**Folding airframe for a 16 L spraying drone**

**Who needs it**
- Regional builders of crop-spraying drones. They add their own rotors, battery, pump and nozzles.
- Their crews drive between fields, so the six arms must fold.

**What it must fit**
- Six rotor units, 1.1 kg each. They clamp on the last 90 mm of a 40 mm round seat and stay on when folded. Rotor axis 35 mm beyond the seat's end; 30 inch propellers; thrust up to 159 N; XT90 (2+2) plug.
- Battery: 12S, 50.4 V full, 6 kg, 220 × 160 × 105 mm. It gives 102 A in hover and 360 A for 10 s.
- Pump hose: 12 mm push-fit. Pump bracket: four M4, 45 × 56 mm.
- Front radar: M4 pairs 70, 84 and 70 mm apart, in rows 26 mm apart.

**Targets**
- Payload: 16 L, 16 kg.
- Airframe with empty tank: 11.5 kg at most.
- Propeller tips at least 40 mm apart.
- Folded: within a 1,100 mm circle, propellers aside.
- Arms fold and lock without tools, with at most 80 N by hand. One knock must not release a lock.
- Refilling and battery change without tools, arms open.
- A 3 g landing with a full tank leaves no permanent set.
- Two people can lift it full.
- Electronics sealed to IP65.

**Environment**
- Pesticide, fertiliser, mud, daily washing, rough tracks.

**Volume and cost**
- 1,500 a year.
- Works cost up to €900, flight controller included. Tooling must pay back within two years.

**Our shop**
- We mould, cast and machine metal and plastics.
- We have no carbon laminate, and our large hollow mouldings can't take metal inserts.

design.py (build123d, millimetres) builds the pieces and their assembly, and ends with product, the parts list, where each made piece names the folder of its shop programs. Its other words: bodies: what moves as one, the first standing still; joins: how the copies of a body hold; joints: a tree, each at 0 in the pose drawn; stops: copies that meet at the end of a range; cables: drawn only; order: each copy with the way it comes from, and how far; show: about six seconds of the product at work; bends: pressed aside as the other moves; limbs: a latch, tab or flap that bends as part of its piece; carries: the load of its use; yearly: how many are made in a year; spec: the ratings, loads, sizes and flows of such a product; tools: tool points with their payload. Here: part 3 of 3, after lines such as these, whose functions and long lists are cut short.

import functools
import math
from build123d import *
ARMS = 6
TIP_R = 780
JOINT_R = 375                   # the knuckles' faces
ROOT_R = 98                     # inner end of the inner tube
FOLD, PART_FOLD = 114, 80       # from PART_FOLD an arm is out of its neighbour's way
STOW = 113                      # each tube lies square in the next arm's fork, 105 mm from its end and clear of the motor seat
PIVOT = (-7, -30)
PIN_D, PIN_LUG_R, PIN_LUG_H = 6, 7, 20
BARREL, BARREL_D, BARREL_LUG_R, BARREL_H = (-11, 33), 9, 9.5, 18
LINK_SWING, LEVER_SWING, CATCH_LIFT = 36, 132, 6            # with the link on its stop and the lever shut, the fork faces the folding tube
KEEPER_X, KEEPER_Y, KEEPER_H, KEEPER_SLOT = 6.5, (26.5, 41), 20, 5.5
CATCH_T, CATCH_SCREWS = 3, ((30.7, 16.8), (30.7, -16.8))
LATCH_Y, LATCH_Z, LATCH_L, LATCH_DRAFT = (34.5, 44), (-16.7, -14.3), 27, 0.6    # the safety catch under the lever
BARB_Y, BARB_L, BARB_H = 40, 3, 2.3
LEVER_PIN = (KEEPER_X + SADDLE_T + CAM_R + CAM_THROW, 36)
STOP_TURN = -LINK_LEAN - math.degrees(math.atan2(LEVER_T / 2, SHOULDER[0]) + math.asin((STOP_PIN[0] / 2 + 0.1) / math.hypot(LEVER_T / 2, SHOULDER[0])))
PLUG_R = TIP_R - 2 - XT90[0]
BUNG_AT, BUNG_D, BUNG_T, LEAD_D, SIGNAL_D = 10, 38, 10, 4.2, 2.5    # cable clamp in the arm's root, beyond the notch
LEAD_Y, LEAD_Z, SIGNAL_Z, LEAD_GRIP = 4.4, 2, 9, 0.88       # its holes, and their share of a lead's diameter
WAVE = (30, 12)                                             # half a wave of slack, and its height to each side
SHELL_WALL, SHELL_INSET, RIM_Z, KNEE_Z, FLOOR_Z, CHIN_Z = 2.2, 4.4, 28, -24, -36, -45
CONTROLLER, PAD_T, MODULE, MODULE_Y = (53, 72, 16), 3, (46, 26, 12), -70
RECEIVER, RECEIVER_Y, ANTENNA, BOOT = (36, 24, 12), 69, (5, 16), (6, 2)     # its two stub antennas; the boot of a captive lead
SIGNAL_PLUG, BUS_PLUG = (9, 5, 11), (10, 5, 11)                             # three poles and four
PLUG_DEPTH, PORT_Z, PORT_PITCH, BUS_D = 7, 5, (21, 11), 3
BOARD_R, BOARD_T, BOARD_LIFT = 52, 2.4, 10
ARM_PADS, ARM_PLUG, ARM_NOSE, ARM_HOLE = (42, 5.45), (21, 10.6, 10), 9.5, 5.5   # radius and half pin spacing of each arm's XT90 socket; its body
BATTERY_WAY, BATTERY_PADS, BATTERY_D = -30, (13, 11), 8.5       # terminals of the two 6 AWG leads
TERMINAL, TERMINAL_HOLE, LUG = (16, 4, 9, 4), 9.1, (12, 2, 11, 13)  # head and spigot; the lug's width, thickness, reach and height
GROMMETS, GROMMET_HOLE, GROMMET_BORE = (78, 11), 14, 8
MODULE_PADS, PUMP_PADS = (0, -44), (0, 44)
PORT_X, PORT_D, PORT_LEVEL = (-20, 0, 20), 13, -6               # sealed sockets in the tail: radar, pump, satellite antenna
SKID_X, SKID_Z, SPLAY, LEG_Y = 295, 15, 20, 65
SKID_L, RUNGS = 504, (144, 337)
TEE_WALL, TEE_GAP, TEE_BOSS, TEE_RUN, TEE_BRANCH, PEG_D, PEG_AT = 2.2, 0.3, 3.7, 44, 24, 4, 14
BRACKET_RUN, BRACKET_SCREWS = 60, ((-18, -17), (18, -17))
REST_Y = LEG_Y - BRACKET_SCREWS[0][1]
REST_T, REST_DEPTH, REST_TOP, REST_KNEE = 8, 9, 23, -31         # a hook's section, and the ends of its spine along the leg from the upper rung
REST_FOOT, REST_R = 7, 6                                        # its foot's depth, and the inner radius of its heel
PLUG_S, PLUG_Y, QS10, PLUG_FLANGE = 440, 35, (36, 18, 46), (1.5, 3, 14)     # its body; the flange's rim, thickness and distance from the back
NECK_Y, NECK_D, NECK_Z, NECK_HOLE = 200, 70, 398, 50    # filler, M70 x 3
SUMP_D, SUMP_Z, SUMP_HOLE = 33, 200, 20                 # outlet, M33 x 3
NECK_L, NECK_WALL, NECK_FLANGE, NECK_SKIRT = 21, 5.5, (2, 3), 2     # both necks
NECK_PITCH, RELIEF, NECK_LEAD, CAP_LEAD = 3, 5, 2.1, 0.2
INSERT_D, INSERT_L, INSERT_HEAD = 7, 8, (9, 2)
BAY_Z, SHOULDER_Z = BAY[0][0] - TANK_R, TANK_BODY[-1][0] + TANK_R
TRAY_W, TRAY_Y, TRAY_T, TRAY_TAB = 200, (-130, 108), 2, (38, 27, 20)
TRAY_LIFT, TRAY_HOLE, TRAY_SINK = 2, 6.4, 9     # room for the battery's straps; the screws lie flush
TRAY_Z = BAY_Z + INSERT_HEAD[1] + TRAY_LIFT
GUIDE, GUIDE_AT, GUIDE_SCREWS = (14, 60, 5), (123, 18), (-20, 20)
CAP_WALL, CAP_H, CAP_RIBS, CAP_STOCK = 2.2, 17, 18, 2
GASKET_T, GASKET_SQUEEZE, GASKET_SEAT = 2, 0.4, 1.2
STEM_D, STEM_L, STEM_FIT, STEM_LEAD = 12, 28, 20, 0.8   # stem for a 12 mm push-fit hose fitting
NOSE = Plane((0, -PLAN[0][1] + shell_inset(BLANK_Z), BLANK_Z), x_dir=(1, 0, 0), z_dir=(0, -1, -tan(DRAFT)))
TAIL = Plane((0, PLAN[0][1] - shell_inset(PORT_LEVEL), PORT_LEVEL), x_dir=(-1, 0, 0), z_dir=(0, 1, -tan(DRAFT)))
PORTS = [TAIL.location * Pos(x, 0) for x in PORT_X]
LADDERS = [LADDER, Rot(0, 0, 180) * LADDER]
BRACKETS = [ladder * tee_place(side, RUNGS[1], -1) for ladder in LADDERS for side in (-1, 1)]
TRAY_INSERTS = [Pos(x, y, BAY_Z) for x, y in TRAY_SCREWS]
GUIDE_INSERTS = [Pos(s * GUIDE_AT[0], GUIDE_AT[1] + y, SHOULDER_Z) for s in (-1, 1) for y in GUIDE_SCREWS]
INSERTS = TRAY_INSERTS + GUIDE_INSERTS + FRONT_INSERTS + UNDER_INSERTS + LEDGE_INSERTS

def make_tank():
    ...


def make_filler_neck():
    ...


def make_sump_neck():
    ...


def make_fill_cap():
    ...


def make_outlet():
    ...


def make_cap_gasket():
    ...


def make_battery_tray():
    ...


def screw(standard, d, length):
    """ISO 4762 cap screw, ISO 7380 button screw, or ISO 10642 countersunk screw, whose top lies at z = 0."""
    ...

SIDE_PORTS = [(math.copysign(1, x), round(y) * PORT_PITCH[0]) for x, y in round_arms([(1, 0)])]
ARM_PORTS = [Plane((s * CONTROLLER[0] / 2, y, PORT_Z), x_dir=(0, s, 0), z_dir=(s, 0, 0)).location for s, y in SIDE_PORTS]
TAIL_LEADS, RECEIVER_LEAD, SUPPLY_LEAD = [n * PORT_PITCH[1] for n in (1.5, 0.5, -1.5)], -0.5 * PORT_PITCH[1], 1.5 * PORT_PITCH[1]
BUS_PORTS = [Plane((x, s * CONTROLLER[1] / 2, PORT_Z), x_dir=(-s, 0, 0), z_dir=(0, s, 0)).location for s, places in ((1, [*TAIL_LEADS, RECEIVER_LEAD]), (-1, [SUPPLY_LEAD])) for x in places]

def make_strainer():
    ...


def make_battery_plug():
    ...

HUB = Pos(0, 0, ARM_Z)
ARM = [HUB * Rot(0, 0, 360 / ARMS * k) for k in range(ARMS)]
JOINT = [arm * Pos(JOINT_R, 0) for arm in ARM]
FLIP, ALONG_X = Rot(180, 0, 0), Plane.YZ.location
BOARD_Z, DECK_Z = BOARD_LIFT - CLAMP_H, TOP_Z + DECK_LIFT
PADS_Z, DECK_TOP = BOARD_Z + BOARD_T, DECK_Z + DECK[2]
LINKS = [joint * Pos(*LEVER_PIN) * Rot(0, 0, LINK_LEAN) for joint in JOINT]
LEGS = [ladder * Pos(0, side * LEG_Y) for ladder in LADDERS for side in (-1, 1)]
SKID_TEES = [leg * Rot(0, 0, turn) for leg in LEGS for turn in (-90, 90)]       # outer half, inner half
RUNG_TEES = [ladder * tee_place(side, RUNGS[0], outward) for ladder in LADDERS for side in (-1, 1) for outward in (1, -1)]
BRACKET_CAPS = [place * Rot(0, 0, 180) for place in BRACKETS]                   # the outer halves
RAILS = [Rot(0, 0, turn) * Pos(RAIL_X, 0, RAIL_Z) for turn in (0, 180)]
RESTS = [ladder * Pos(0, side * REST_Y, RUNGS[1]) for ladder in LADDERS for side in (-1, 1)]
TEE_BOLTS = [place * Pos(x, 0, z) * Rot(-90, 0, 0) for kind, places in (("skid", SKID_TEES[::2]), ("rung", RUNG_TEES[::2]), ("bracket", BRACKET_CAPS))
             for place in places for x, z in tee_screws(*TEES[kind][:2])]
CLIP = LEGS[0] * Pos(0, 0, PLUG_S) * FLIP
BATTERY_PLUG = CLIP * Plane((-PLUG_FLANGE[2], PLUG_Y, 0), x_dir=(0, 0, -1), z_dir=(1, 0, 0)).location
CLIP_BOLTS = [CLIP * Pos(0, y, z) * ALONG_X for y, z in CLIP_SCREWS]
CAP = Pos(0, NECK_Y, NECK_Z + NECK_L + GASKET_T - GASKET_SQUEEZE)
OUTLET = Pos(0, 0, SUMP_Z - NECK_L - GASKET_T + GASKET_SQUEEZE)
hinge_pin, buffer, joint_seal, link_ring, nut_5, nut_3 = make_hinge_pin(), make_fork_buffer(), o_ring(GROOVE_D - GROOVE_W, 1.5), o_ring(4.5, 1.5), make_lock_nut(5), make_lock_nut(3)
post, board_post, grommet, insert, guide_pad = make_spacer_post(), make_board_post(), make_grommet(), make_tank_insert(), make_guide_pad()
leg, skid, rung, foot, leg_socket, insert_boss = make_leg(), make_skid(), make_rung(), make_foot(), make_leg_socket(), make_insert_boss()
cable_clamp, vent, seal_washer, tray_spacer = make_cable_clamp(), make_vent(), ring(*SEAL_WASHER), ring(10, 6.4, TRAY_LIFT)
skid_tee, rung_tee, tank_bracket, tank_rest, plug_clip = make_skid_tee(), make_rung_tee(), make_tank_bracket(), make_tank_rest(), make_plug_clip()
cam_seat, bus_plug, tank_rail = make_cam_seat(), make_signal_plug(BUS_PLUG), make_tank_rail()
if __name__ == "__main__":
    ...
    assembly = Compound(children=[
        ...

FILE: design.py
        *[ladder * Pos(0, side * SKID_L / 2) * Rot(-90 * side, 0, 0) * foot for ladder in LADDERS for side in (-1, 1)],  # Foot
        *[place * skid_tee for place in SKID_TEES],  # Skid tee
        *[place * rung_tee for place in RUNG_TEES],  # Rung tee
        *[place * tank_bracket for place in BRACKETS + BRACKET_CAPS],  # Tank bracket
        *[place * Pos(0, 0, TEE_BOSS) * screw(4762, 3, 12) for place in TEE_BOLTS],  # Tee screw
        *[place * Pos(0, 0, -TEE_BOSS) * FLIP * nut_3 for place in TEE_BOLTS],  # Tee nut
        *[CLIP * Rot(0, turn, 0) * plug_clip for turn in (0, 180)],  # Plug clip
        *[place * Pos(0, 0, TEE_BOSS) * screw(4762, 3, 12) for place in CLIP_BOLTS],  # Clip screw
        *[place * Pos(0, 0, -TEE_BOSS) * FLIP * nut_3 for place in CLIP_BOLTS],  # Clip nut
        BATTERY_PLUG * make_battery_plug(),  # Battery plug-1
        make_tank(),  # Tank-1
        Pos(0, NECK_Y, NECK_Z) * make_filler_neck(),  # Filler neck-1
        Pos(0, 0, SUMP_Z) * FLIP * make_sump_neck(),  # Sump neck-1
        *[place * insert_boss for place in INSERTS],  # Insert boss
        *[place * insert for place in INSERTS],  # Tank insert
        *[place * Rot(0, SPLAY, 0) * Plane.XZ.offset(-REST_T / 2).location * tank_rest for place in RESTS],  # Tank rest
        *[place * tank_rail for place in RAILS],  # Tank rail
        *[place * Pos(0, y, -REST_FOOT) * FLIP * screw(4762, 4, 16) for place in RAILS for y in (-REST_Y, REST_Y)],  # Rail screw
        *[place * Pos(TEE_BOSS, 0, s) * ALONG_X * screw(4762, 4, 16) for place in RESTS for s, _ in BRACKET_SCREWS],  # Tank screw
        *[place * Pos(0, 0, INSERT_HEAD[1]) * tray_spacer for place in TRAY_INSERTS],  # Tray spacer
        Pos(0, 0, TRAY_Z) * make_battery_tray(),  # Battery tray-1
        *[place * Pos(0, 0, INSERT_HEAD[1] + TRAY_LIFT + TRAY_T) * screw(10642, 4, 12) for place in TRAY_INSERTS],  # Tray screw
        *[Pos(s * GUIDE_AT[0], GUIDE_AT[1], SHOULDER_Z + INSERT_HEAD[1]) * guide_pad for s in (-1, 1)],  # Guide pad
        *[place * Pos(0, 0, INSERT_HEAD[1] + GUIDE[2] / 2) * screw(7380, 4, 10) for place in GUIDE_INSERTS],  # Pad screw
        CAP * make_fill_cap(),  # Fill cap-1
        CAP * Pos(0, 0, -GASKET_T) * make_cap_gasket(),  # Cap gasket-1
        CAP * vent,  # Air valve-1
        HUB * Pos(0, 0, FLOOR_Z + SHELL_WALL) * FLIP * vent,  # Breather-1
        OUTLET * FLIP * make_outlet(),  # Outlet-1
        OUTLET * make_strainer(),  # Strainer-1
    ])


# ==== The product ==============================================================================
def point(place, x=0, y=0, z=0):
    return [round(v, 3) for v in (place * Pos(x, y, z)).position]


def way(place, x, y, z):
    return [round(v, 5) for v in (place * Pos(x, y, z)).position - place.position]


def copies(name, first, last=None):
    return [f"{name}-{n}" for n in range(first, (last or first) + 1)]


def of(k, name, each=1):
    """The copies that belong to arm, leg or ladder k, counted from 0."""
    return copies(name, k * each + 1, (k + 1) * each)


def one(k, name):
    return f"{name}-{k + 1}"


def thread(male, d, pitch, start, end):
    return [{"male": male, "d": d, "pitch": pitch, "from": list(start), "to": list(end)}]


UP, DOWN = [0, 0, 1], [0, 0, -1]
ALU, HARD_ALU, DIE_CAST, NYLON = "aluminium 6061-T6", "aluminium 7075-T6", "aluminium A380", "PA6-GF30"

BARREL_STEEL = "stainless steel 420"        # hardened: the lock's pull bends a barrel to 350 MPa beside its cross hole
ANODISED, MILKY = "black anodised", "#a0a0a0 plastic"
MADE = {
    "Canopy": ("ASA", "#e60f28 plastic"), "Lower shell": (NYLON, "#26272a plastic"), "Camera blank": ("ASA", "#26272a plastic"),
    "Rim gasket": ("foam", "black foam"), "Blank gasket": ("foam", "black foam"), "Socket gasket": ("foam", "black foam"), "Arm seal": ("rubber NBR", "black rubber"),
    "Top plate": (HARD_ALU, ANODISED), "Bottom plate": (HARD_ALU, ANODISED), "Root clamp": (ALU, ANODISED), "Spacer post": (ALU, "red anodised"),
    "Deck": ("phenolic laminate", "black plastic"), "Power board": ("FR4", "green plastic"),
    "Inner tube": (ALU, ANODISED), "Outer tube": (ALU, ANODISED), "Fixed knuckle": (DIE_CAST, "black paint"), "Moving knuckle": (DIE_CAST, "black paint"),
    "Hinge bush": ("phosphor bronze", "bronze"), "Link barrel": (BARREL_STEEL, "stainless steel"), "Lever": (DIE_CAST, "black paint"),
    "Lever barrel": (BARREL_STEEL, "stainless steel"), "Cam seat": ("stainless steel 316", "blackened steel"),
    "Catch plate": ("acetal (POM)", "black plastic"), "Cable clamp": ("rubber NBR", "black rubber"), "Plug carrier": ("foam", "black foam"),
    "Leg socket": (DIE_CAST, "black paint"), "Leg": (HARD_ALU, ANODISED), "Skid": (HARD_ALU, ANODISED), "Rung": (ALU, ANODISED), "Foot": ("rubber EPDM", "black rubber"),
    "Skid tee": (NYLON, "black plastic"), "Rung tee": (NYLON, "black plastic"), "Tank bracket": (NYLON, "black plastic"), "Tank rest": (ALU, ANODISED),
    "Tank rail": (ALU, ANODISED), "Plug clip": (NYLON, "black plastic"), "Lug guard": (NYLON + " V0", "black plastic"),
    "Tank": ("HDPE", MILKY), "Filler neck": ("HDPE", MILKY), "Sump neck": ("HDPE", MILKY),
    "Fill cap": ("PP", "black plastic"), "Cap gasket": ("rubber EPDM", "black rubber"), "Outlet": ("PP", "black plastic"),
    "Battery tray": ("aluminium 5052-H32", ANODISED), "Guide pad": ("acetal (POM)", "black plastic")}
# Screws without a lock nut take thread locker, which also seals the socket screws
SCREWS = {
    "ISO7380 M3x8": ["Board screw", "Catch screw"], "ISO7380 M3x10": ["Post screw"], "ISO7380 M3x12": ["Blank screw"],
    "ISO7380 M4x10": ["Top screw", "Pad screw", "Retaining screw"], "ISO7380 M4x12": ["Bottom screw"], "ISO10642 M4x12": ["Tray screw"],
    "ISO4762 M3x12": ["Canopy screw", "Tee screw", "Clip screw"], "ISO4762 M3x20": ["Deck screw"], "ISO4762 M4x10": ["Locating screw"], "ISO4762 M4x12": ["Socket screw"],
    "ISO4762 M4x16": ["Pinch screw", "Tank screw", "Rail screw"], "ISO4762 M4x20": ["Leg screw"], "ISO4762 M6x10": ["Terminal screw"],
    "ISO10511 M3": ["Blank nut", "Tee nut", "Clip nut"], "ISO7040 M5": ["Hinge nut"], "ISO7089 M5": ["Hinge washer"], "DIN137 M6": ["Wave washer"]}
WELD_BOSS = "blind spin-weld boss for a 12 mm hole, with moulded-in M4 insert"
STAINLESS, PORT_THREAD = "stainless steel 304", thread(True, PORT_D, 1, (0, 0, 0), (0, 0, -9))
pieces = {name: {"folder": name.lower().replace(" ", "_"), "material": material, "finish": finish} for name, (material, finish) in MADE.items()}
pieces |= {name: {"bought": standard, "material": STAINLESS, "finish": "blackened steel"} for standard, names in SCREWS.items() for name in names}
pieces |= {
    "Joint O-ring": {"bought": "ORING 38x1.5", "material": "rubber NBR"},
    "Link O-ring": {"bought": "ORING 4.5x1.5", "material": "rubber NBR"},
    "Drag ring": {"bought": "ORING 6.5x1.5", "material": "rubber NBR"},
    "Disc springs": {"bought": "stack of eight disc springs DIN 2093, 12 x 5.2 x 0.6", "material": "stainless spring steel 301", "finish": "blackened steel"},
    "Stop pin": {"bought": "slotted spring pin ISO 8752, 3 x 20", "material": "stainless spring steel 301", "finish": "blackened steel"},
    "Hinge pin": {"bought": "shoulder screw ISO 7379, 6 x 40, M5, 12.9, ground, zinc plated", "material": "alloy steel 42CrMo4", "finish": "brass", "threads": thread(True, 5, 0.8, (0, 0, -2 * PIN_LUG_H), (0, 0, -2 * PIN_LUG_H - 9.5))},
    # Class A4-80, with a nylon patch that keeps its setting
    "Link screw": {"bought": "ISO4762 M5x40", "material": "stainless steel 316", "finish": "blackened steel"},
    "Fork buffer": {"bought": "push-in rubber stem buffer, head 6 x 2, for a 3 mm hole", "material": "rubber EPDM", "finish": "black rubber"},
    "Sealing washer": {"bought": "nylon sealing washer 6 x 3.1 x 0.8", "material": "PA6", "finish": "black plastic"},
    "Tray spacer": {"bought": "nylon spacer 10 x 6.4 x 2", "material": "PA6", "finish": "black plastic"},
    "Inner rivet": {"bought": "blind rivet ISO 15973, 4 x 9.5, closed end", "material": "aluminium 5052-H32", "finish": ANODISED, "set": True},
    "Outer rivet": {"bought": "blind rivet ISO 15973, 4 x 11, closed end", "material": "aluminium 5052-H32", "finish": ANODISED, "set": True},
    "Insert boss": {"bought": WELD_BOSS, "material": "HDPE", "finish": MILKY},
    "Tank insert": {"bought": WELD_BOSS, "material": "stainless steel 316", "finish": "blackened steel", "threads": thread(False, 4, 0.7, (0, 0, INSERT_HEAD[1]), (0, 0, -INSERT_L))},
    "Board post": {"bought": "hexagon standoff M3 x 10, A2", "material": STAINLESS, "finish": "stainless steel", "threads": thread(False, 3, 0.5, (0, 0, 0), (0, 0, BOARD_LIFT))},
    "Deck spacer": {"bought": "nylon spacer 7 x 3.2 x 6", "material": "PA6", "finish": "black plastic"},
    "Grommet": {"bought": "rubber sleeve grommet for a 14 mm hole, bore 8", "material": "rubber EPDM", "finish": "black rubber"},
    "Damping pad": {"bought": "self-adhesive damping foam pad 3 mm", "material": "foam", "finish": "grey foam"},
    "Flight controller": {"bought": "agricultural flight controller with gyros and barometer, 5 V 3 W", "material": "ABS", "finish": "dark grey plastic", "grams": 87},
    "Power module": {"bought": "power module with captive leads, 11 to 60 V in, 5 V 3 A out", "material": "ABS", "finish": "black plastic", "grams": 41},
    "Receiver": {"bought": "2.4 GHz receiver with data link, two stub antennas and a captive serial lead, 5 V 1 W", "material": "ABS", "finish": "black plastic", "grams": 14},
    "Motor plug": {"bought": "XT90 (2+2) socket, 500 V 90 A, with two signal pins", "material": "PA6", "finish": "black plastic", "grams": 11},
    "Arm socket": {"bought": "XT90 board socket, 500 V, 90 A peak", "material": "PA6", "finish": "yellow plastic", "grams": 8},
    "Arm plug": {"bought": "XT90 plug, 500 V, 90 A peak", "material": "PA6", "finish": "yellow plastic", "grams": 8},
    "Signal plug": {"bought": "keyed three-pole signal plug, 2.54 mm pitch", "material": "PA6", "finish": "black plastic"},
    "Bus plug": {"bought": "keyed four-pole signal plug, 2 mm pitch, 3 A", "material": "PA6", "finish": "black plastic"},
    "Battery terminal": {"bought": "tinned copper board terminal bush M6, 400 A for 10 s", "material": "copper", "finish": "copper", "threads": thread(False, 6, 1, (0, 0, TERMINAL[1]), (0, 0, -TERMINAL[3]))},
    "Cable lug": {"bought": "right-angle tube lug, 16 mm2, M6", "material": "copper", "finish": "copper", "grams": 6},
    "Pump socket": {"bought": "panel socket 13 mm, 2 + 4 poles, 125 V 10 A, IP68, with seal and cap", "material": "PA6", "finish": "black plastic", "threads": PORT_THREAD},
    "Sensor socket": {"bought": "panel socket 13 mm, 4 poles, 125 V 3 A, IP68, with seal and cap", "material": "PA6", "finish": "black plastic", "threads": PORT_THREAD},
    "Socket nut": {"bought": "nut M13 x 1 of the panel socket", "material": "PA6", "finish": "black plastic", "threads": thread(False, PORT_D, 1, (0, 0, 0), (0, 0, 4))},
    "Battery plug": {"bought": "QS10 anti-spark battery plug with flange, 500 V 180 A, 400 A for 10 s", "material": "PA6", "finish": "black plastic", "grams": 45},
    "Breather": {"bought": "snap-in membrane vent with its seal, 6 mm, IP67", "material": "PP", "finish": "black plastic"},
    "Air valve": {"bought": "snap-in two-way tank vent with its seal, 6 mm: lets 10 L/min in at 15 mbar, and relieves outward from 10 mbar", "material": "PP", "finish": "black plastic"},
    "Strainer": {"bought": "50-mesh tank strainer with EPDM sealing rim", "material": "rubber EPDM", "finish": "black rubber", "grams": 6}}
for male, female, d in (("Filler neck", "Fill cap", NECK_D), ("Sump neck", "Outlet", SUMP_D)):
    pieces[male]["threads"] = thread(True, d, NECK_PITCH, (0, 0, NECK_L), (0, 0, NECK_FLANGE[1] + RELIEF))
    pieces[female]["threads"] = thread(False, d, NECK_PITCH, (0, 0, -CAP_H), (0, 0, -GASKET_SEAT - RELIEF))

bodies = {"frame": ["Bottom plate-1"]}
joints, limbs, stops, joins, bends = [], [], [], [], []
for k, joint in enumerate(JOINT):
    n, ahead, drag_rings = k + 1, (k - 1) % ARMS + 1, of(k, "Drag ring", 2)
    bodies[f"outer arm {n}"] = [c for name, each in (("Moving knuckle", 1), ("Outer tube", 1), ("Hinge bush", 2), ("Outer rivet", 2), ("Cam seat", 1), ("Catch plate", 1), ("Catch screw", 2), ("Plug carrier", 1), ("Motor plug", 1)) for c in of(k, name, each)]
    bodies[f"link {n}"] = [one(k, name) for name in ("Link screw", "Link barrel", "Lever barrel", "Link O-ring", "Disc springs", "Stop pin")] + drag_rings
    bodies[f"lever {n}"] = [one(k, "Lever"), *of(k, "Fork buffer", 2)]
    limbs.append({"name": f"catch {n}", "of": one(k, "Catch plate"), "box": [[LATCH_Y[0] - 1, LATCH_Z[0] - 1, CATCH_T + 0.1], [LATCH_Y[1] + 1, LATCH_Z[1] + BARB_H + 1, LATCH_L + 1]],
                  "at": point(joint, KEEPER_X + CATCH_T, sum(LATCH_Y) / 2, sum(LATCH_Z) / 2), "axis": way(joint, 0, 1, 0), "range": [0, CATCH_LIFT]})
    joints += [
        {"name": f"fold {n}", "type": "hinge", "on": "frame", "moves": f"outer arm {n}", "at": point(joint, *PIVOT), "axis": DOWN, "range": [0, FOLD], "holds_by": [one(k, "Wave washer"), of(k, "Hinge bush", 2)[0]],
         "after": {f"lever {n}": LEVER_SWING, f"link {n}": LINK_SWING, f"lever {ahead}": LEVER_SWING, f"link {ahead}": LINK_SWING, f"fold {ahead}": PART_FOLD}},
        {"name": f"link {n}", "type": "hinge", "on": "frame", "moves": f"link {n}", "at": point(joint, *BARREL), "axis": UP, "range": [0, LINK_SWING], "after": {f"lever {n}": LEVER_SWING},
         "holds_by": [drag_rings[0], one(k, "Fixed knuckle")]},
        {"name": f"lever {n}", "type": "hinge", "on": f"link {n}", "moves": f"lever {n}", "at": point(joint, *LEVER_PIN), "axis": UP, "range": [0, LEVER_SWING], "after": {f"catch {n}": CATCH_LIFT},
         "holds_by": [one(k, "Lever"), one(k, "Catch plate")]}]
    stops += [{"joint": f"{name} {n}", "at": at, "between": [one(k, a), one(k, b)]} for name, at, a, b in (
        ("fold", 0, "Moving knuckle", "Fixed knuckle"), ("fold", FOLD, "Moving knuckle", "Fixed knuckle"), ("link", 0, "Link screw", "Moving knuckle"),
        ("link", LINK_SWING, "Link screw", "Fixed knuckle"), ("lever", 0, "Lever", "Moving knuckle"), ("lever", LEVER_SWING, "Lever", "Cam seat"))]
    joins += [[one(k, a), one(k, b), how] for a, b, how in (
        ("Inner tube", "Fixed knuckle", "glue"), ("Outer tube", "Moving knuckle", "glue"), ("Root clamp", "Inner tube", "clamp"), ("Arm seal", "Inner tube", "press"),
        ("Cable clamp", "Inner tube", "press"), ("Link O-ring", "Link screw", "press"), ("Stop pin", "Lever barrel", "press"), ("Plug carrier", "Outer tube", "press"),
        ("Motor plug", "Plug carrier", "press"), ("Arm plug", "Arm socket", "press"))]
    joins += [[bush, one(k, "Moving knuckle"), "press"] for bush in of(k, "Hinge bush", 2)] + [[buffer, one(k, "Lever"), "snap"] for buffer in of(k, "Fork buffer", 2)]
    bends += [[buffer, one(k, "Outer tube")] for buffer in of(ahead - 1, "Fork buffer", 2)]
for k in range(len(LEGS)):
    joins += [[one(k, "Leg socket"), one(k, "Leg"), "clamp"], [one(k, "Foot"), one(k // 2, "Skid"), "press"]]
joins += [[boss, "Tank-1", "weld"] for boss in copies("Insert boss", 1, len(INSERTS))] + [[grommet, "Lower shell-1", "snap"] for grommet in copies("Grommet", 1, 2)]
joins += [[part, "Power board-1", "solder"] for part in copies("Arm socket", 1, ARMS) + copies("Battery terminal", 1, 2)]
joins += [[lead, "Flight controller-1", "press"] for lead in copies("Signal plug", 1, len(ARM_PORTS)) + copies("Bus plug", 1, len(BUS_PORTS))]
joins += [["Damping pad-1", "Deck-1", "glue"], ["Flight controller-1", "Damping pad-1", "glue"], ["Power module-1", "Deck-1", "glue"],
          ["Receiver-1", "Deck-1", "glue"], ["Air valve-1", "Fill cap-1", "snap"], ["Breather-1", "Lower shell-1", "snap"],
          ["Rim gasket-1", "Lower shell-1", "press"], ["Cap gasket-1", "Fill cap-1", "press"], ["Filler neck-1", "Tank-1", "weld"], ["Sump neck-1", "Tank-1", "weld"]]
bodies["cap"] = ["Fill cap-1", "Cap gasket-1", "Air valve-1"]
joints.append({"name": "fill cap", "type": "screw", "on": "frame", "moves": "cap", "at": point(CAP), "axis": UP, "pitch": NECK_PITCH, "range": [0, 1800], "comes_out": True, "holds_by": ["Cap gasket-1", "Filler neck-1"]})


def put(names, way=None, travel=None):
    return {"put": names if isinstance(names, list) else [names]} | ({"from": way, "travel": travel} if way else {})


def arm_steps(k):
    out, back, left, right = (way(ARM[k], *v) for v in ((1, 0, 0), (-1, 0, 0), (0, 1, 0), (0, -1, 0)))
    rivets, bushes = of(k, "Inner rivet", 4), of(k, "Hinge bush", 2)
    outer = [put(of(k, "Moving knuckle")), put(bushes[0], UP, 12), put(bushes[1], DOWN, 12), put(of(k, "Cam seat"), left, 25), put(of(k, "Catch plate"), left, 25),
             put(of(k, "Catch screw", 2), out, 10), put(of(k, "Outer tube"), out, 60), put(of(k, "Outer rivet", 2), DOWN, 12), put(of(k, "Plug carrier"), out, 55), put(of(k, "Motor plug"), out, 55), put(of(k, "Wave washer"), UP, 20)]
    buffers, along, against = of(k, "Fork buffer", 2), way(LINKS[k], 1, 0, 0), way(LINKS[k], -1, 0, 0)
    drag_rings, pin = of(k, "Drag ring", 2), way(LINKS[k] * Rot(0, 0, STOP_TURN), 1, 0, 0)
    latch = [put(of(k, "Lever barrel")), put(drag_rings[1], UP, 12), put(of(k, "Stop pin"), pin, 12), put(of(k, "Lever"), DOWN, 50), put(buffers[0], DOWN, 10), put(buffers[1], UP, 10),
             put(of(k, "Disc springs"), way(LINKS[k], 0, 1, 0), 20), put(of(k, "Link screw"), along, 60), put(of(k, "Link O-ring"), against, 30)]
    return [{"group": f"outer arm {k + 1}", "steps": outer}, {"group": f"latch {k + 1}", "steps": latch},
            {"group": f"barrel {k + 1}", "steps": [put(of(k, "Link barrel")), put(drag_rings[0], UP, 6)]},
            {"group": f"arm {k + 1}", "steps": [
                put(of(k, "Fixed knuckle")), put(of(k, "Inner tube"), back, 60), put(rivets[:2], right, 10), put(rivets[2:], left, 10), put(of(k, "Joint O-ring"), out, 10),
                put(of(k, "Cable clamp"), back, 22), put(f"@outer arm {k + 1}", out, 25), put(of(k, "Hinge pin"), UP, 55), put(of(k, "Hinge washer"), DOWN, 15), put(of(k, "Hinge nut"), DOWN, 15),
                put(f"@barrel {k + 1}", UP, 40), put(f"@latch {k + 1}", along, 45)]}]


def ladder_steps(k):
    outward, inward = way(LADDERS[k], 1, 0, 0), way(LADDERS[k], -1, 0, 0)
    bolts = [n for first in (1, 9, 17) for n in range(first + 4 * k, first + 4 * k + 4)]
    skid_tees, rung_tees, feet = of(k, "Skid tee", 4), of(k, "Rung tee", 4), of(k, "Foot", 2)
    return {"group": f"ladder {k + 1}", "steps": [
        put(of(k, "Skid")), put(skid_tees[1::2], inward, 20), put(of(k, "Leg", 2), outward, 30), put(rung_tees[1::2] + of(k, "Tank bracket", 2), inward, 20), put(of(k, "Rung", 2), outward, 30),
        put(skid_tees[::2] + rung_tees[::2] + of(k + 2, "Tank bracket", 2), outward, 20), put([f"Tee screw-{n}" for n in bolts], outward, 20), put([f"Tee nut-{n}" for n in bolts], inward, 12),
        put(feet[0], way(LADDERS[k], 0, -1, 0), 55), put(feet[1], way(LADDERS[k], 0, 1, 0), 55)]}


def cradle_steps(k):
    """A rail and its two hooks are screwed to the tank's ledge."""
    return [put(of(k, "Tank rail"), DOWN, 50), put(of(k, "Tank rest", 2), way(RAILS[k], 1, 0, 0), 30), put(of(k, "Rail screw", 2), DOWN, 20)]


nose, tail = way(NOSE.location, 0, 0, 1), way(TAIL.location, 0, 0, 1)
order = [step for k in range(ARMS) for step in arm_steps(k)] + [ladder_steps(k) for k in range(2)] + [
    {"group": "shell", "steps": [
        put("Lower shell-1"), put(copies("Grommet", 1, 2) + ["Breather-1"], DOWN, 15), put("Blank gasket-1", nose, 10), put("Camera blank-1", nose, 10),
        put(copies("Sealing washer", 1, 2), nose, 10), put(copies("Blank screw", 1, 2), nose, 15), put(copies("Blank nut", 1, 2), [-v for v in nose], 12),
        put(["Pump socket-1"] + copies("Sensor socket", 1, 2), tail, 20), put(copies("Socket nut", 1, 3), [-v for v in tail], 16)]},
    *[{"group": f"socket {k + 1}", "steps": [put(of(k, "Leg socket")), put(of(k, "Socket gasket"), UP, 10)]} for k in range(len(LEGS))],
    {"group": "board", "steps": [put("Power board-1"), put(copies("Arm socket", 1, ARMS) + copies("Battery terminal", 1, 2), UP, 10)]},
    {"group": "cap", "steps": [put("Fill cap-1"), put("Air valve-1", UP, 10), put("Cap gasket-1", DOWN, 25)]},
    {"group": "tank", "steps": [
        put("Tank-1"), put("Filler neck-1", UP, 10), put("Sump neck-1", DOWN, 10),
        *[put(of(k, "Insert boss") + of(k, "Tank insert"), way(place, 0, 0, 1), 15) for k, place in enumerate(INSERTS)],
        put(copies("Tray spacer", 1, 4), UP, 10), put("Battery tray-1", UP, 40), put(copies("Tray screw", 1, 4), UP, 15), put(copies("Guide pad", 1, 2), UP, 15),
        put(copies("Pad screw", 1, 4), UP, 15), put("Strainer-1", DOWN, 55), put("Outlet-1", DOWN, 20), put("@cap", UP, 25), *cradle_steps(0), *cradle_steps(1)]},
    put("Bottom plate-1"), put(copies("Root clamp", 1, ARMS) + copies("Spacer post", 1, 8) + copies("Board post", 1, 4), UP, 20),
    put(copies("Bottom screw", 1, 24) + copies("Post screw", 1, 8) + copies("Board screw", 1, 8)[::2], DOWN, 15),
    put("@board", UP, 60), put(copies("Board screw", 1, 8)[1::2] + copies("Locating screw", 1, ARMS), UP, 15), put("@shell", DOWN, 80),
    *[put(f"@socket {k + 1}", DOWN, 20) for k in range(len(LEGS))], put(copies("Socket screw", 1, 16), UP, 20), put(copies("Arm seal", 1, ARMS), UP, 60),
    *[put(f"@arm {k + 1}", way(ARM[k], 1, 0, 0), 85) for k in range(ARMS)], put(copies("Pinch screw", 1, 12), UP, 40),
    put("Lug guard-1", UP, 60), put(copies("Arm plug", 1, ARMS) + copies("Cable lug", 1, 2), UP, 60), put(copies("Terminal screw", 1, 2), UP, 25),
    put("Top plate-1", UP, 20), put(copies("Top screw", 1, 24), UP, 15),
    put(copies("Deck spacer", 1, 4), UP, 10), put("Deck-1", UP, 15), put(copies("Deck screw", 1, 4), UP, 25), put(["Damping pad-1", "Power module-1", "Receiver-1"], UP, 15), put("Flight controller-1", UP, 15),
    *[put(of(k, name), way(place, 0, 0, 1), 10) for name, places in (("Signal plug", ARM_PORTS), ("Bus plug", BUS_PORTS)) for k, place in enumerate(places)],
    *[step for k in range(2) for step in (put(f"@ladder {k + 1}", way(LADDERS[k], 0, 0, -1), 50), put(of(k, "Retaining screw", 2) + of(k, "Leg screw", 2), way(LADDERS[k], 0, -1, 0), 24))],
    put("Plug clip-2", way(CLIP, -1, 0, 0), 20), put("Battery plug-1", way(CLIP, 1, 0, 0), 20), put("Plug clip-1", way(CLIP, 1, 0, 0), 45),
    put(copies("Clip screw", 1, 4), way(CLIP, 1, 0, 0), 20), put(copies("Clip nut", 1, 4), way(CLIP, -1, 0, 0), 12),
    {"put": ["@tank"], "path": [[0, 0, -170], [0, 520, 0]]}, *[put(of(k, "Tank screw", 4), way(LADDERS[k], 1, 0, 0), 20) for k in range(2)],
    put("Rim gasket-1", UP, 40), put("Canopy-1", UP, 70), put(copies("Sealing washer", 3, 6), UP, 35), put(copies("Canopy screw", 1, 4), UP, 35)]


# Supply: one rail of 44.4 V (12S, 50.4 V full), 102 A in hover and 360 A for 10 s at full throttle, from the flight battery through
#   the QS10 plug and two 6 AWG silicone leads, whose lugs are screwed to the terminals J1 of the power board. Pulling this plug
#   isolates the craft. The pack has its own protection; as on all such craft, no fuse lies in the rotors' supply.
# Arms 1 to 6: sockets J2 to J7, 17 A in hover and 60 A peak each, by an XT90 plug and two 12 AWG leads to the XT90 socket at the end of
#   the outer tube, where the buyer's rotor unit plugs in. Its signal pair is plugged into outputs M1 to M6 of the flight controller.
#   Every power plug has the black lead, minus, at its bevelled end.
# Avionics: J8, fused at 2 A, feeds the power module. Its lead plugs into the controller's front: 5 V at 3 A, ground, and a pair that reports the pack's voltage.
# Receiver: commands and telemetry, by a lead into the controller's back: 5 V, ground, transmit, receive.
# Pump: J9, fused at 10 A, feeds two poles of the middle socket in the tail with 5 A. Its other four go to the controller: 5 V for the
#   flow meter, ground, the pump's speed signal, the meter's pulses.
# Radar and satellite antenna: the two outer sockets in the tail, each by a lead of its own to the controller: 5 V, ground, CAN high, CAN low.
def run(body, place, *stations):
    return [[body, point(place, *at), way(place, *heading)] for at, heading in stations]


def through_arm(k, y, z):
    """Through the clamp in the root and on to the plug, in waves that hold 180 mm of slack: the fold takes 45, and the rest lets the plug out."""
    step, low, high = WAVE[0], -4 - WAVE[1], -4 + WAVE[1]
    inner = [(ROOT_R + BUNG_AT - 1, 0), (ROOT_R + BUNG_AT + BUNG_T + 1, 0), *[(153 + step * n, (low, high)[n % 2]) for n in range(7)], (JOINT_R - 12, -4)]
    outer = [(JOINT_R + 14, -4), *[(417 + step * n, (high, low)[n % 2]) for n in range(11)], (PLUG_R, -4)]
    return [p for body, waves in (("frame", inner), (f"outer arm {k + 1}", outer)) for p in run(body, ARM[k], *[((x, y, z + lift), (1, 0, 0)) for x, lift in waves])]


PLUG_TOP, SIGNAL_LEVEL, PLUG_OUT = PADS_Z + 3 * ARM_PLUG[2], DECK_TOP + PAD_T + PORT_Z, SIGNAL_PLUG[2] - PLUG_DEPTH
cables = []
for k, arm in enumerate(ARM):
    for s, colour in ((1, "red"), (-1, "black")):
        arch = run("frame", arm, ((ARM_PADS[0], s * ARM_PADS[1], PLUG_TOP), UP), ((ARM_PADS[0] + 14, s * LEAD_Y, PLUG_TOP + 11), (1, 0, 0)), ((ROOT_R - 2, s * LEAD_Y, LEAD_Z), (1, 0, 0)))
        cables.append({"d": LEAD_D, "finish": f"{colour} rubber", "through": arch + through_arm(k, s * LEAD_Y, LEAD_Z)})
    side, row = SIDE_PORTS[k]
    ahead = row / PORT_PITCH[0]
    over = [((side * 57, ahead * 32, DECK_Z - 2), (0, ahead * 0.3, -1)), ((side * 56, ahead * 52, 13), (0, ahead, -0.2))] if row else [((side * 62, 0, DECK_Z - 4), (side * 0.7, 0, -1))]
    lead = run("frame", HUB, ((side * (CONTROLLER[0] / 2 + PLUG_OUT), row, SIGNAL_LEVEL), (side, 0, 0)), *over)
    cables.append({"d": SIGNAL_D, "finish": "grey rubber", "through": lead + run("frame", arm, ((ROOT_R - 2, 0, SIGNAL_Z), (1, 0, 0))) + through_arm(k, 0, SIGNAL_Z)})
BATTERY = HUB * Rot(0, 0, BATTERY_WAY)
# Under the floor each lead bends outward over the battery, hangs down beside it, runs forward and turns into the plug's back
DROPS = {1: (((84, -28, 485), (1, 0.1, -0.7)), ((121, -27, 460), (0.6, 0, -1)), ((109, -56, 408), (-0.4, -1, -0.3))),
         -1: (((80, -45, 482), (1, 0.1, -0.3)), ((101, -53, 454), (-0.1, -0.3, -1)), ((101, -81, 430), (0.4, -1, -0.3)))}
for s, colour in ((1, "red"), (-1, "black")):
    y, start, top = s * GROMMETS[1], BATTERY_PADS[0] + LUG[2], PADS_Z + TERMINAL[1] + LUG[3]
    bend = (GROMMETS[0] - start) / 2
    inside = run("frame", BATTERY, ((start, y, top), UP), ((start + bend, y, top + bend), (1, 0, 0)), ((GROMMETS[0], y, top), DOWN), ((GROMMETS[0], y, FLOOR_Z + SHELL_WALL), DOWN))
    outside = run("frame", Pos(), *DROPS[s]) + run("frame", BATTERY_PLUG, ((-s * QS10[0] / 4, 0, 0), UP))
    cables.append({"d": BATTERY_D, "finish": f"{colour} rubber", "through": inside + outside})
MODULE_BOOT, RECEIVER_BOOT, BUS_END = MODULE_Y + MODULE[1] / 2 + BOOT[1], RECEIVER_Y - RECEIVER[1] / 2 - BOOT[1], CONTROLLER[1] / 2 + PLUG_OUT
cables.append({"d": 3.5, "finish": "red rubber", "through": run("frame", HUB, ((*MODULE_PADS, PADS_Z), UP), ((*MODULE_PADS, DECK_Z), UP), ((0, MODULE_BOOT, SIGNAL_LEVEL), (0, -1, 0)))})
for x, start, end in ((SUPPLY_LEAD, MODULE_BOOT, -BUS_END), (RECEIVER_LEAD, BUS_END, RECEIVER_BOOT)):
    cables.append({"d": BUS_D, "finish": "black rubber", "through": run("frame", HUB, *[((x, y, SIGNAL_LEVEL), (0, 1, 0)) for y in (start, end)])})
cables.append({"d": 4, "finish": "red rubber", "through": run("frame", HUB, ((*PUMP_PADS, PADS_Z), UP), ((*PUMP_PADS, -4), UP), ((0, 60, 10), (0, 1, 0))) + run("frame", HUB * PORTS[1], ((0, -2, -16), UP))})
for x, place in zip(TAIL_LEADS, PORTS):
    lead = run("frame", HUB, ((x, BUS_END, SIGNAL_LEVEL), (0, 1, 0)), ((x, BUS_END + 3 * BUS_D, SIGNAL_LEVEL - 3 * BUS_D), DOWN), ((x, 68, 18), (0, 1, -0.2)), ((x, 102, 4), (0, 1, -0.5)))
    cables.append({"d": BUS_D, "finish": "grey rubber", "through": lead + run("frame", HUB * place, ((0, 2, -16), UP))})


def every(name, value):
    return {f"{name} {k + 1}": value for k in range(ARMS)}


product = {
    "name": "Six-arm folding spray drone frame, 16 L",
    "yearly": 1500,
    "pieces": pieces, "bodies": bodies, "joins": joins, "joints": joints, "limbs": limbs, "stops": stops, "bends": bends, "cables": cables, "order": order,
    "tools": [{"on": "Tank-1", "at": [0, 0, 300], "payload_kg": 16}],
    "carries": [{"on": ["Tank-1"], "newtons": 160}, {"on": ["Battery tray-1"], "newtons": 60}, {"on": copies("Outer tube", 1, ARMS), "newtons": 66}],     # liquid, battery, rotor units
    "show": [{"move": every(joint, to), "seconds": seconds} for joint, to, seconds in (
        ("catch", CATCH_LIFT, 0.2), ("lever", LEVER_SWING, 0.6), ("catch", 0, 0.1), ("link", LINK_SWING, 0.3), ("lever", 0, 0.4), ("fold", STOW, 1.5),
        ("fold", 0, 1.5), ("lever", LEVER_SWING, 0.4), ("link", 0, 0.3), ("catch", CATCH_LIFT, 0.1), ("lever", 0, 0.6), ("catch", 0, 0.2))],
    "spec": {"size": [2 * TIP_R, None, 620], "grams": 8900,
             "volts": 50.4, "ip": 65,
             "flows": [{"of": "water", "bar": 0.05, "in": [0, NECK_Y, NECK_Z + 10], "out": point(OUTLET, z=-STEM_L), "bore": 7}],
             "loads": [{"on": "Outer tube-1", "newtons": 159, "way": UP, "at": point(ARM[0], TIP_R - 20)}]},
}
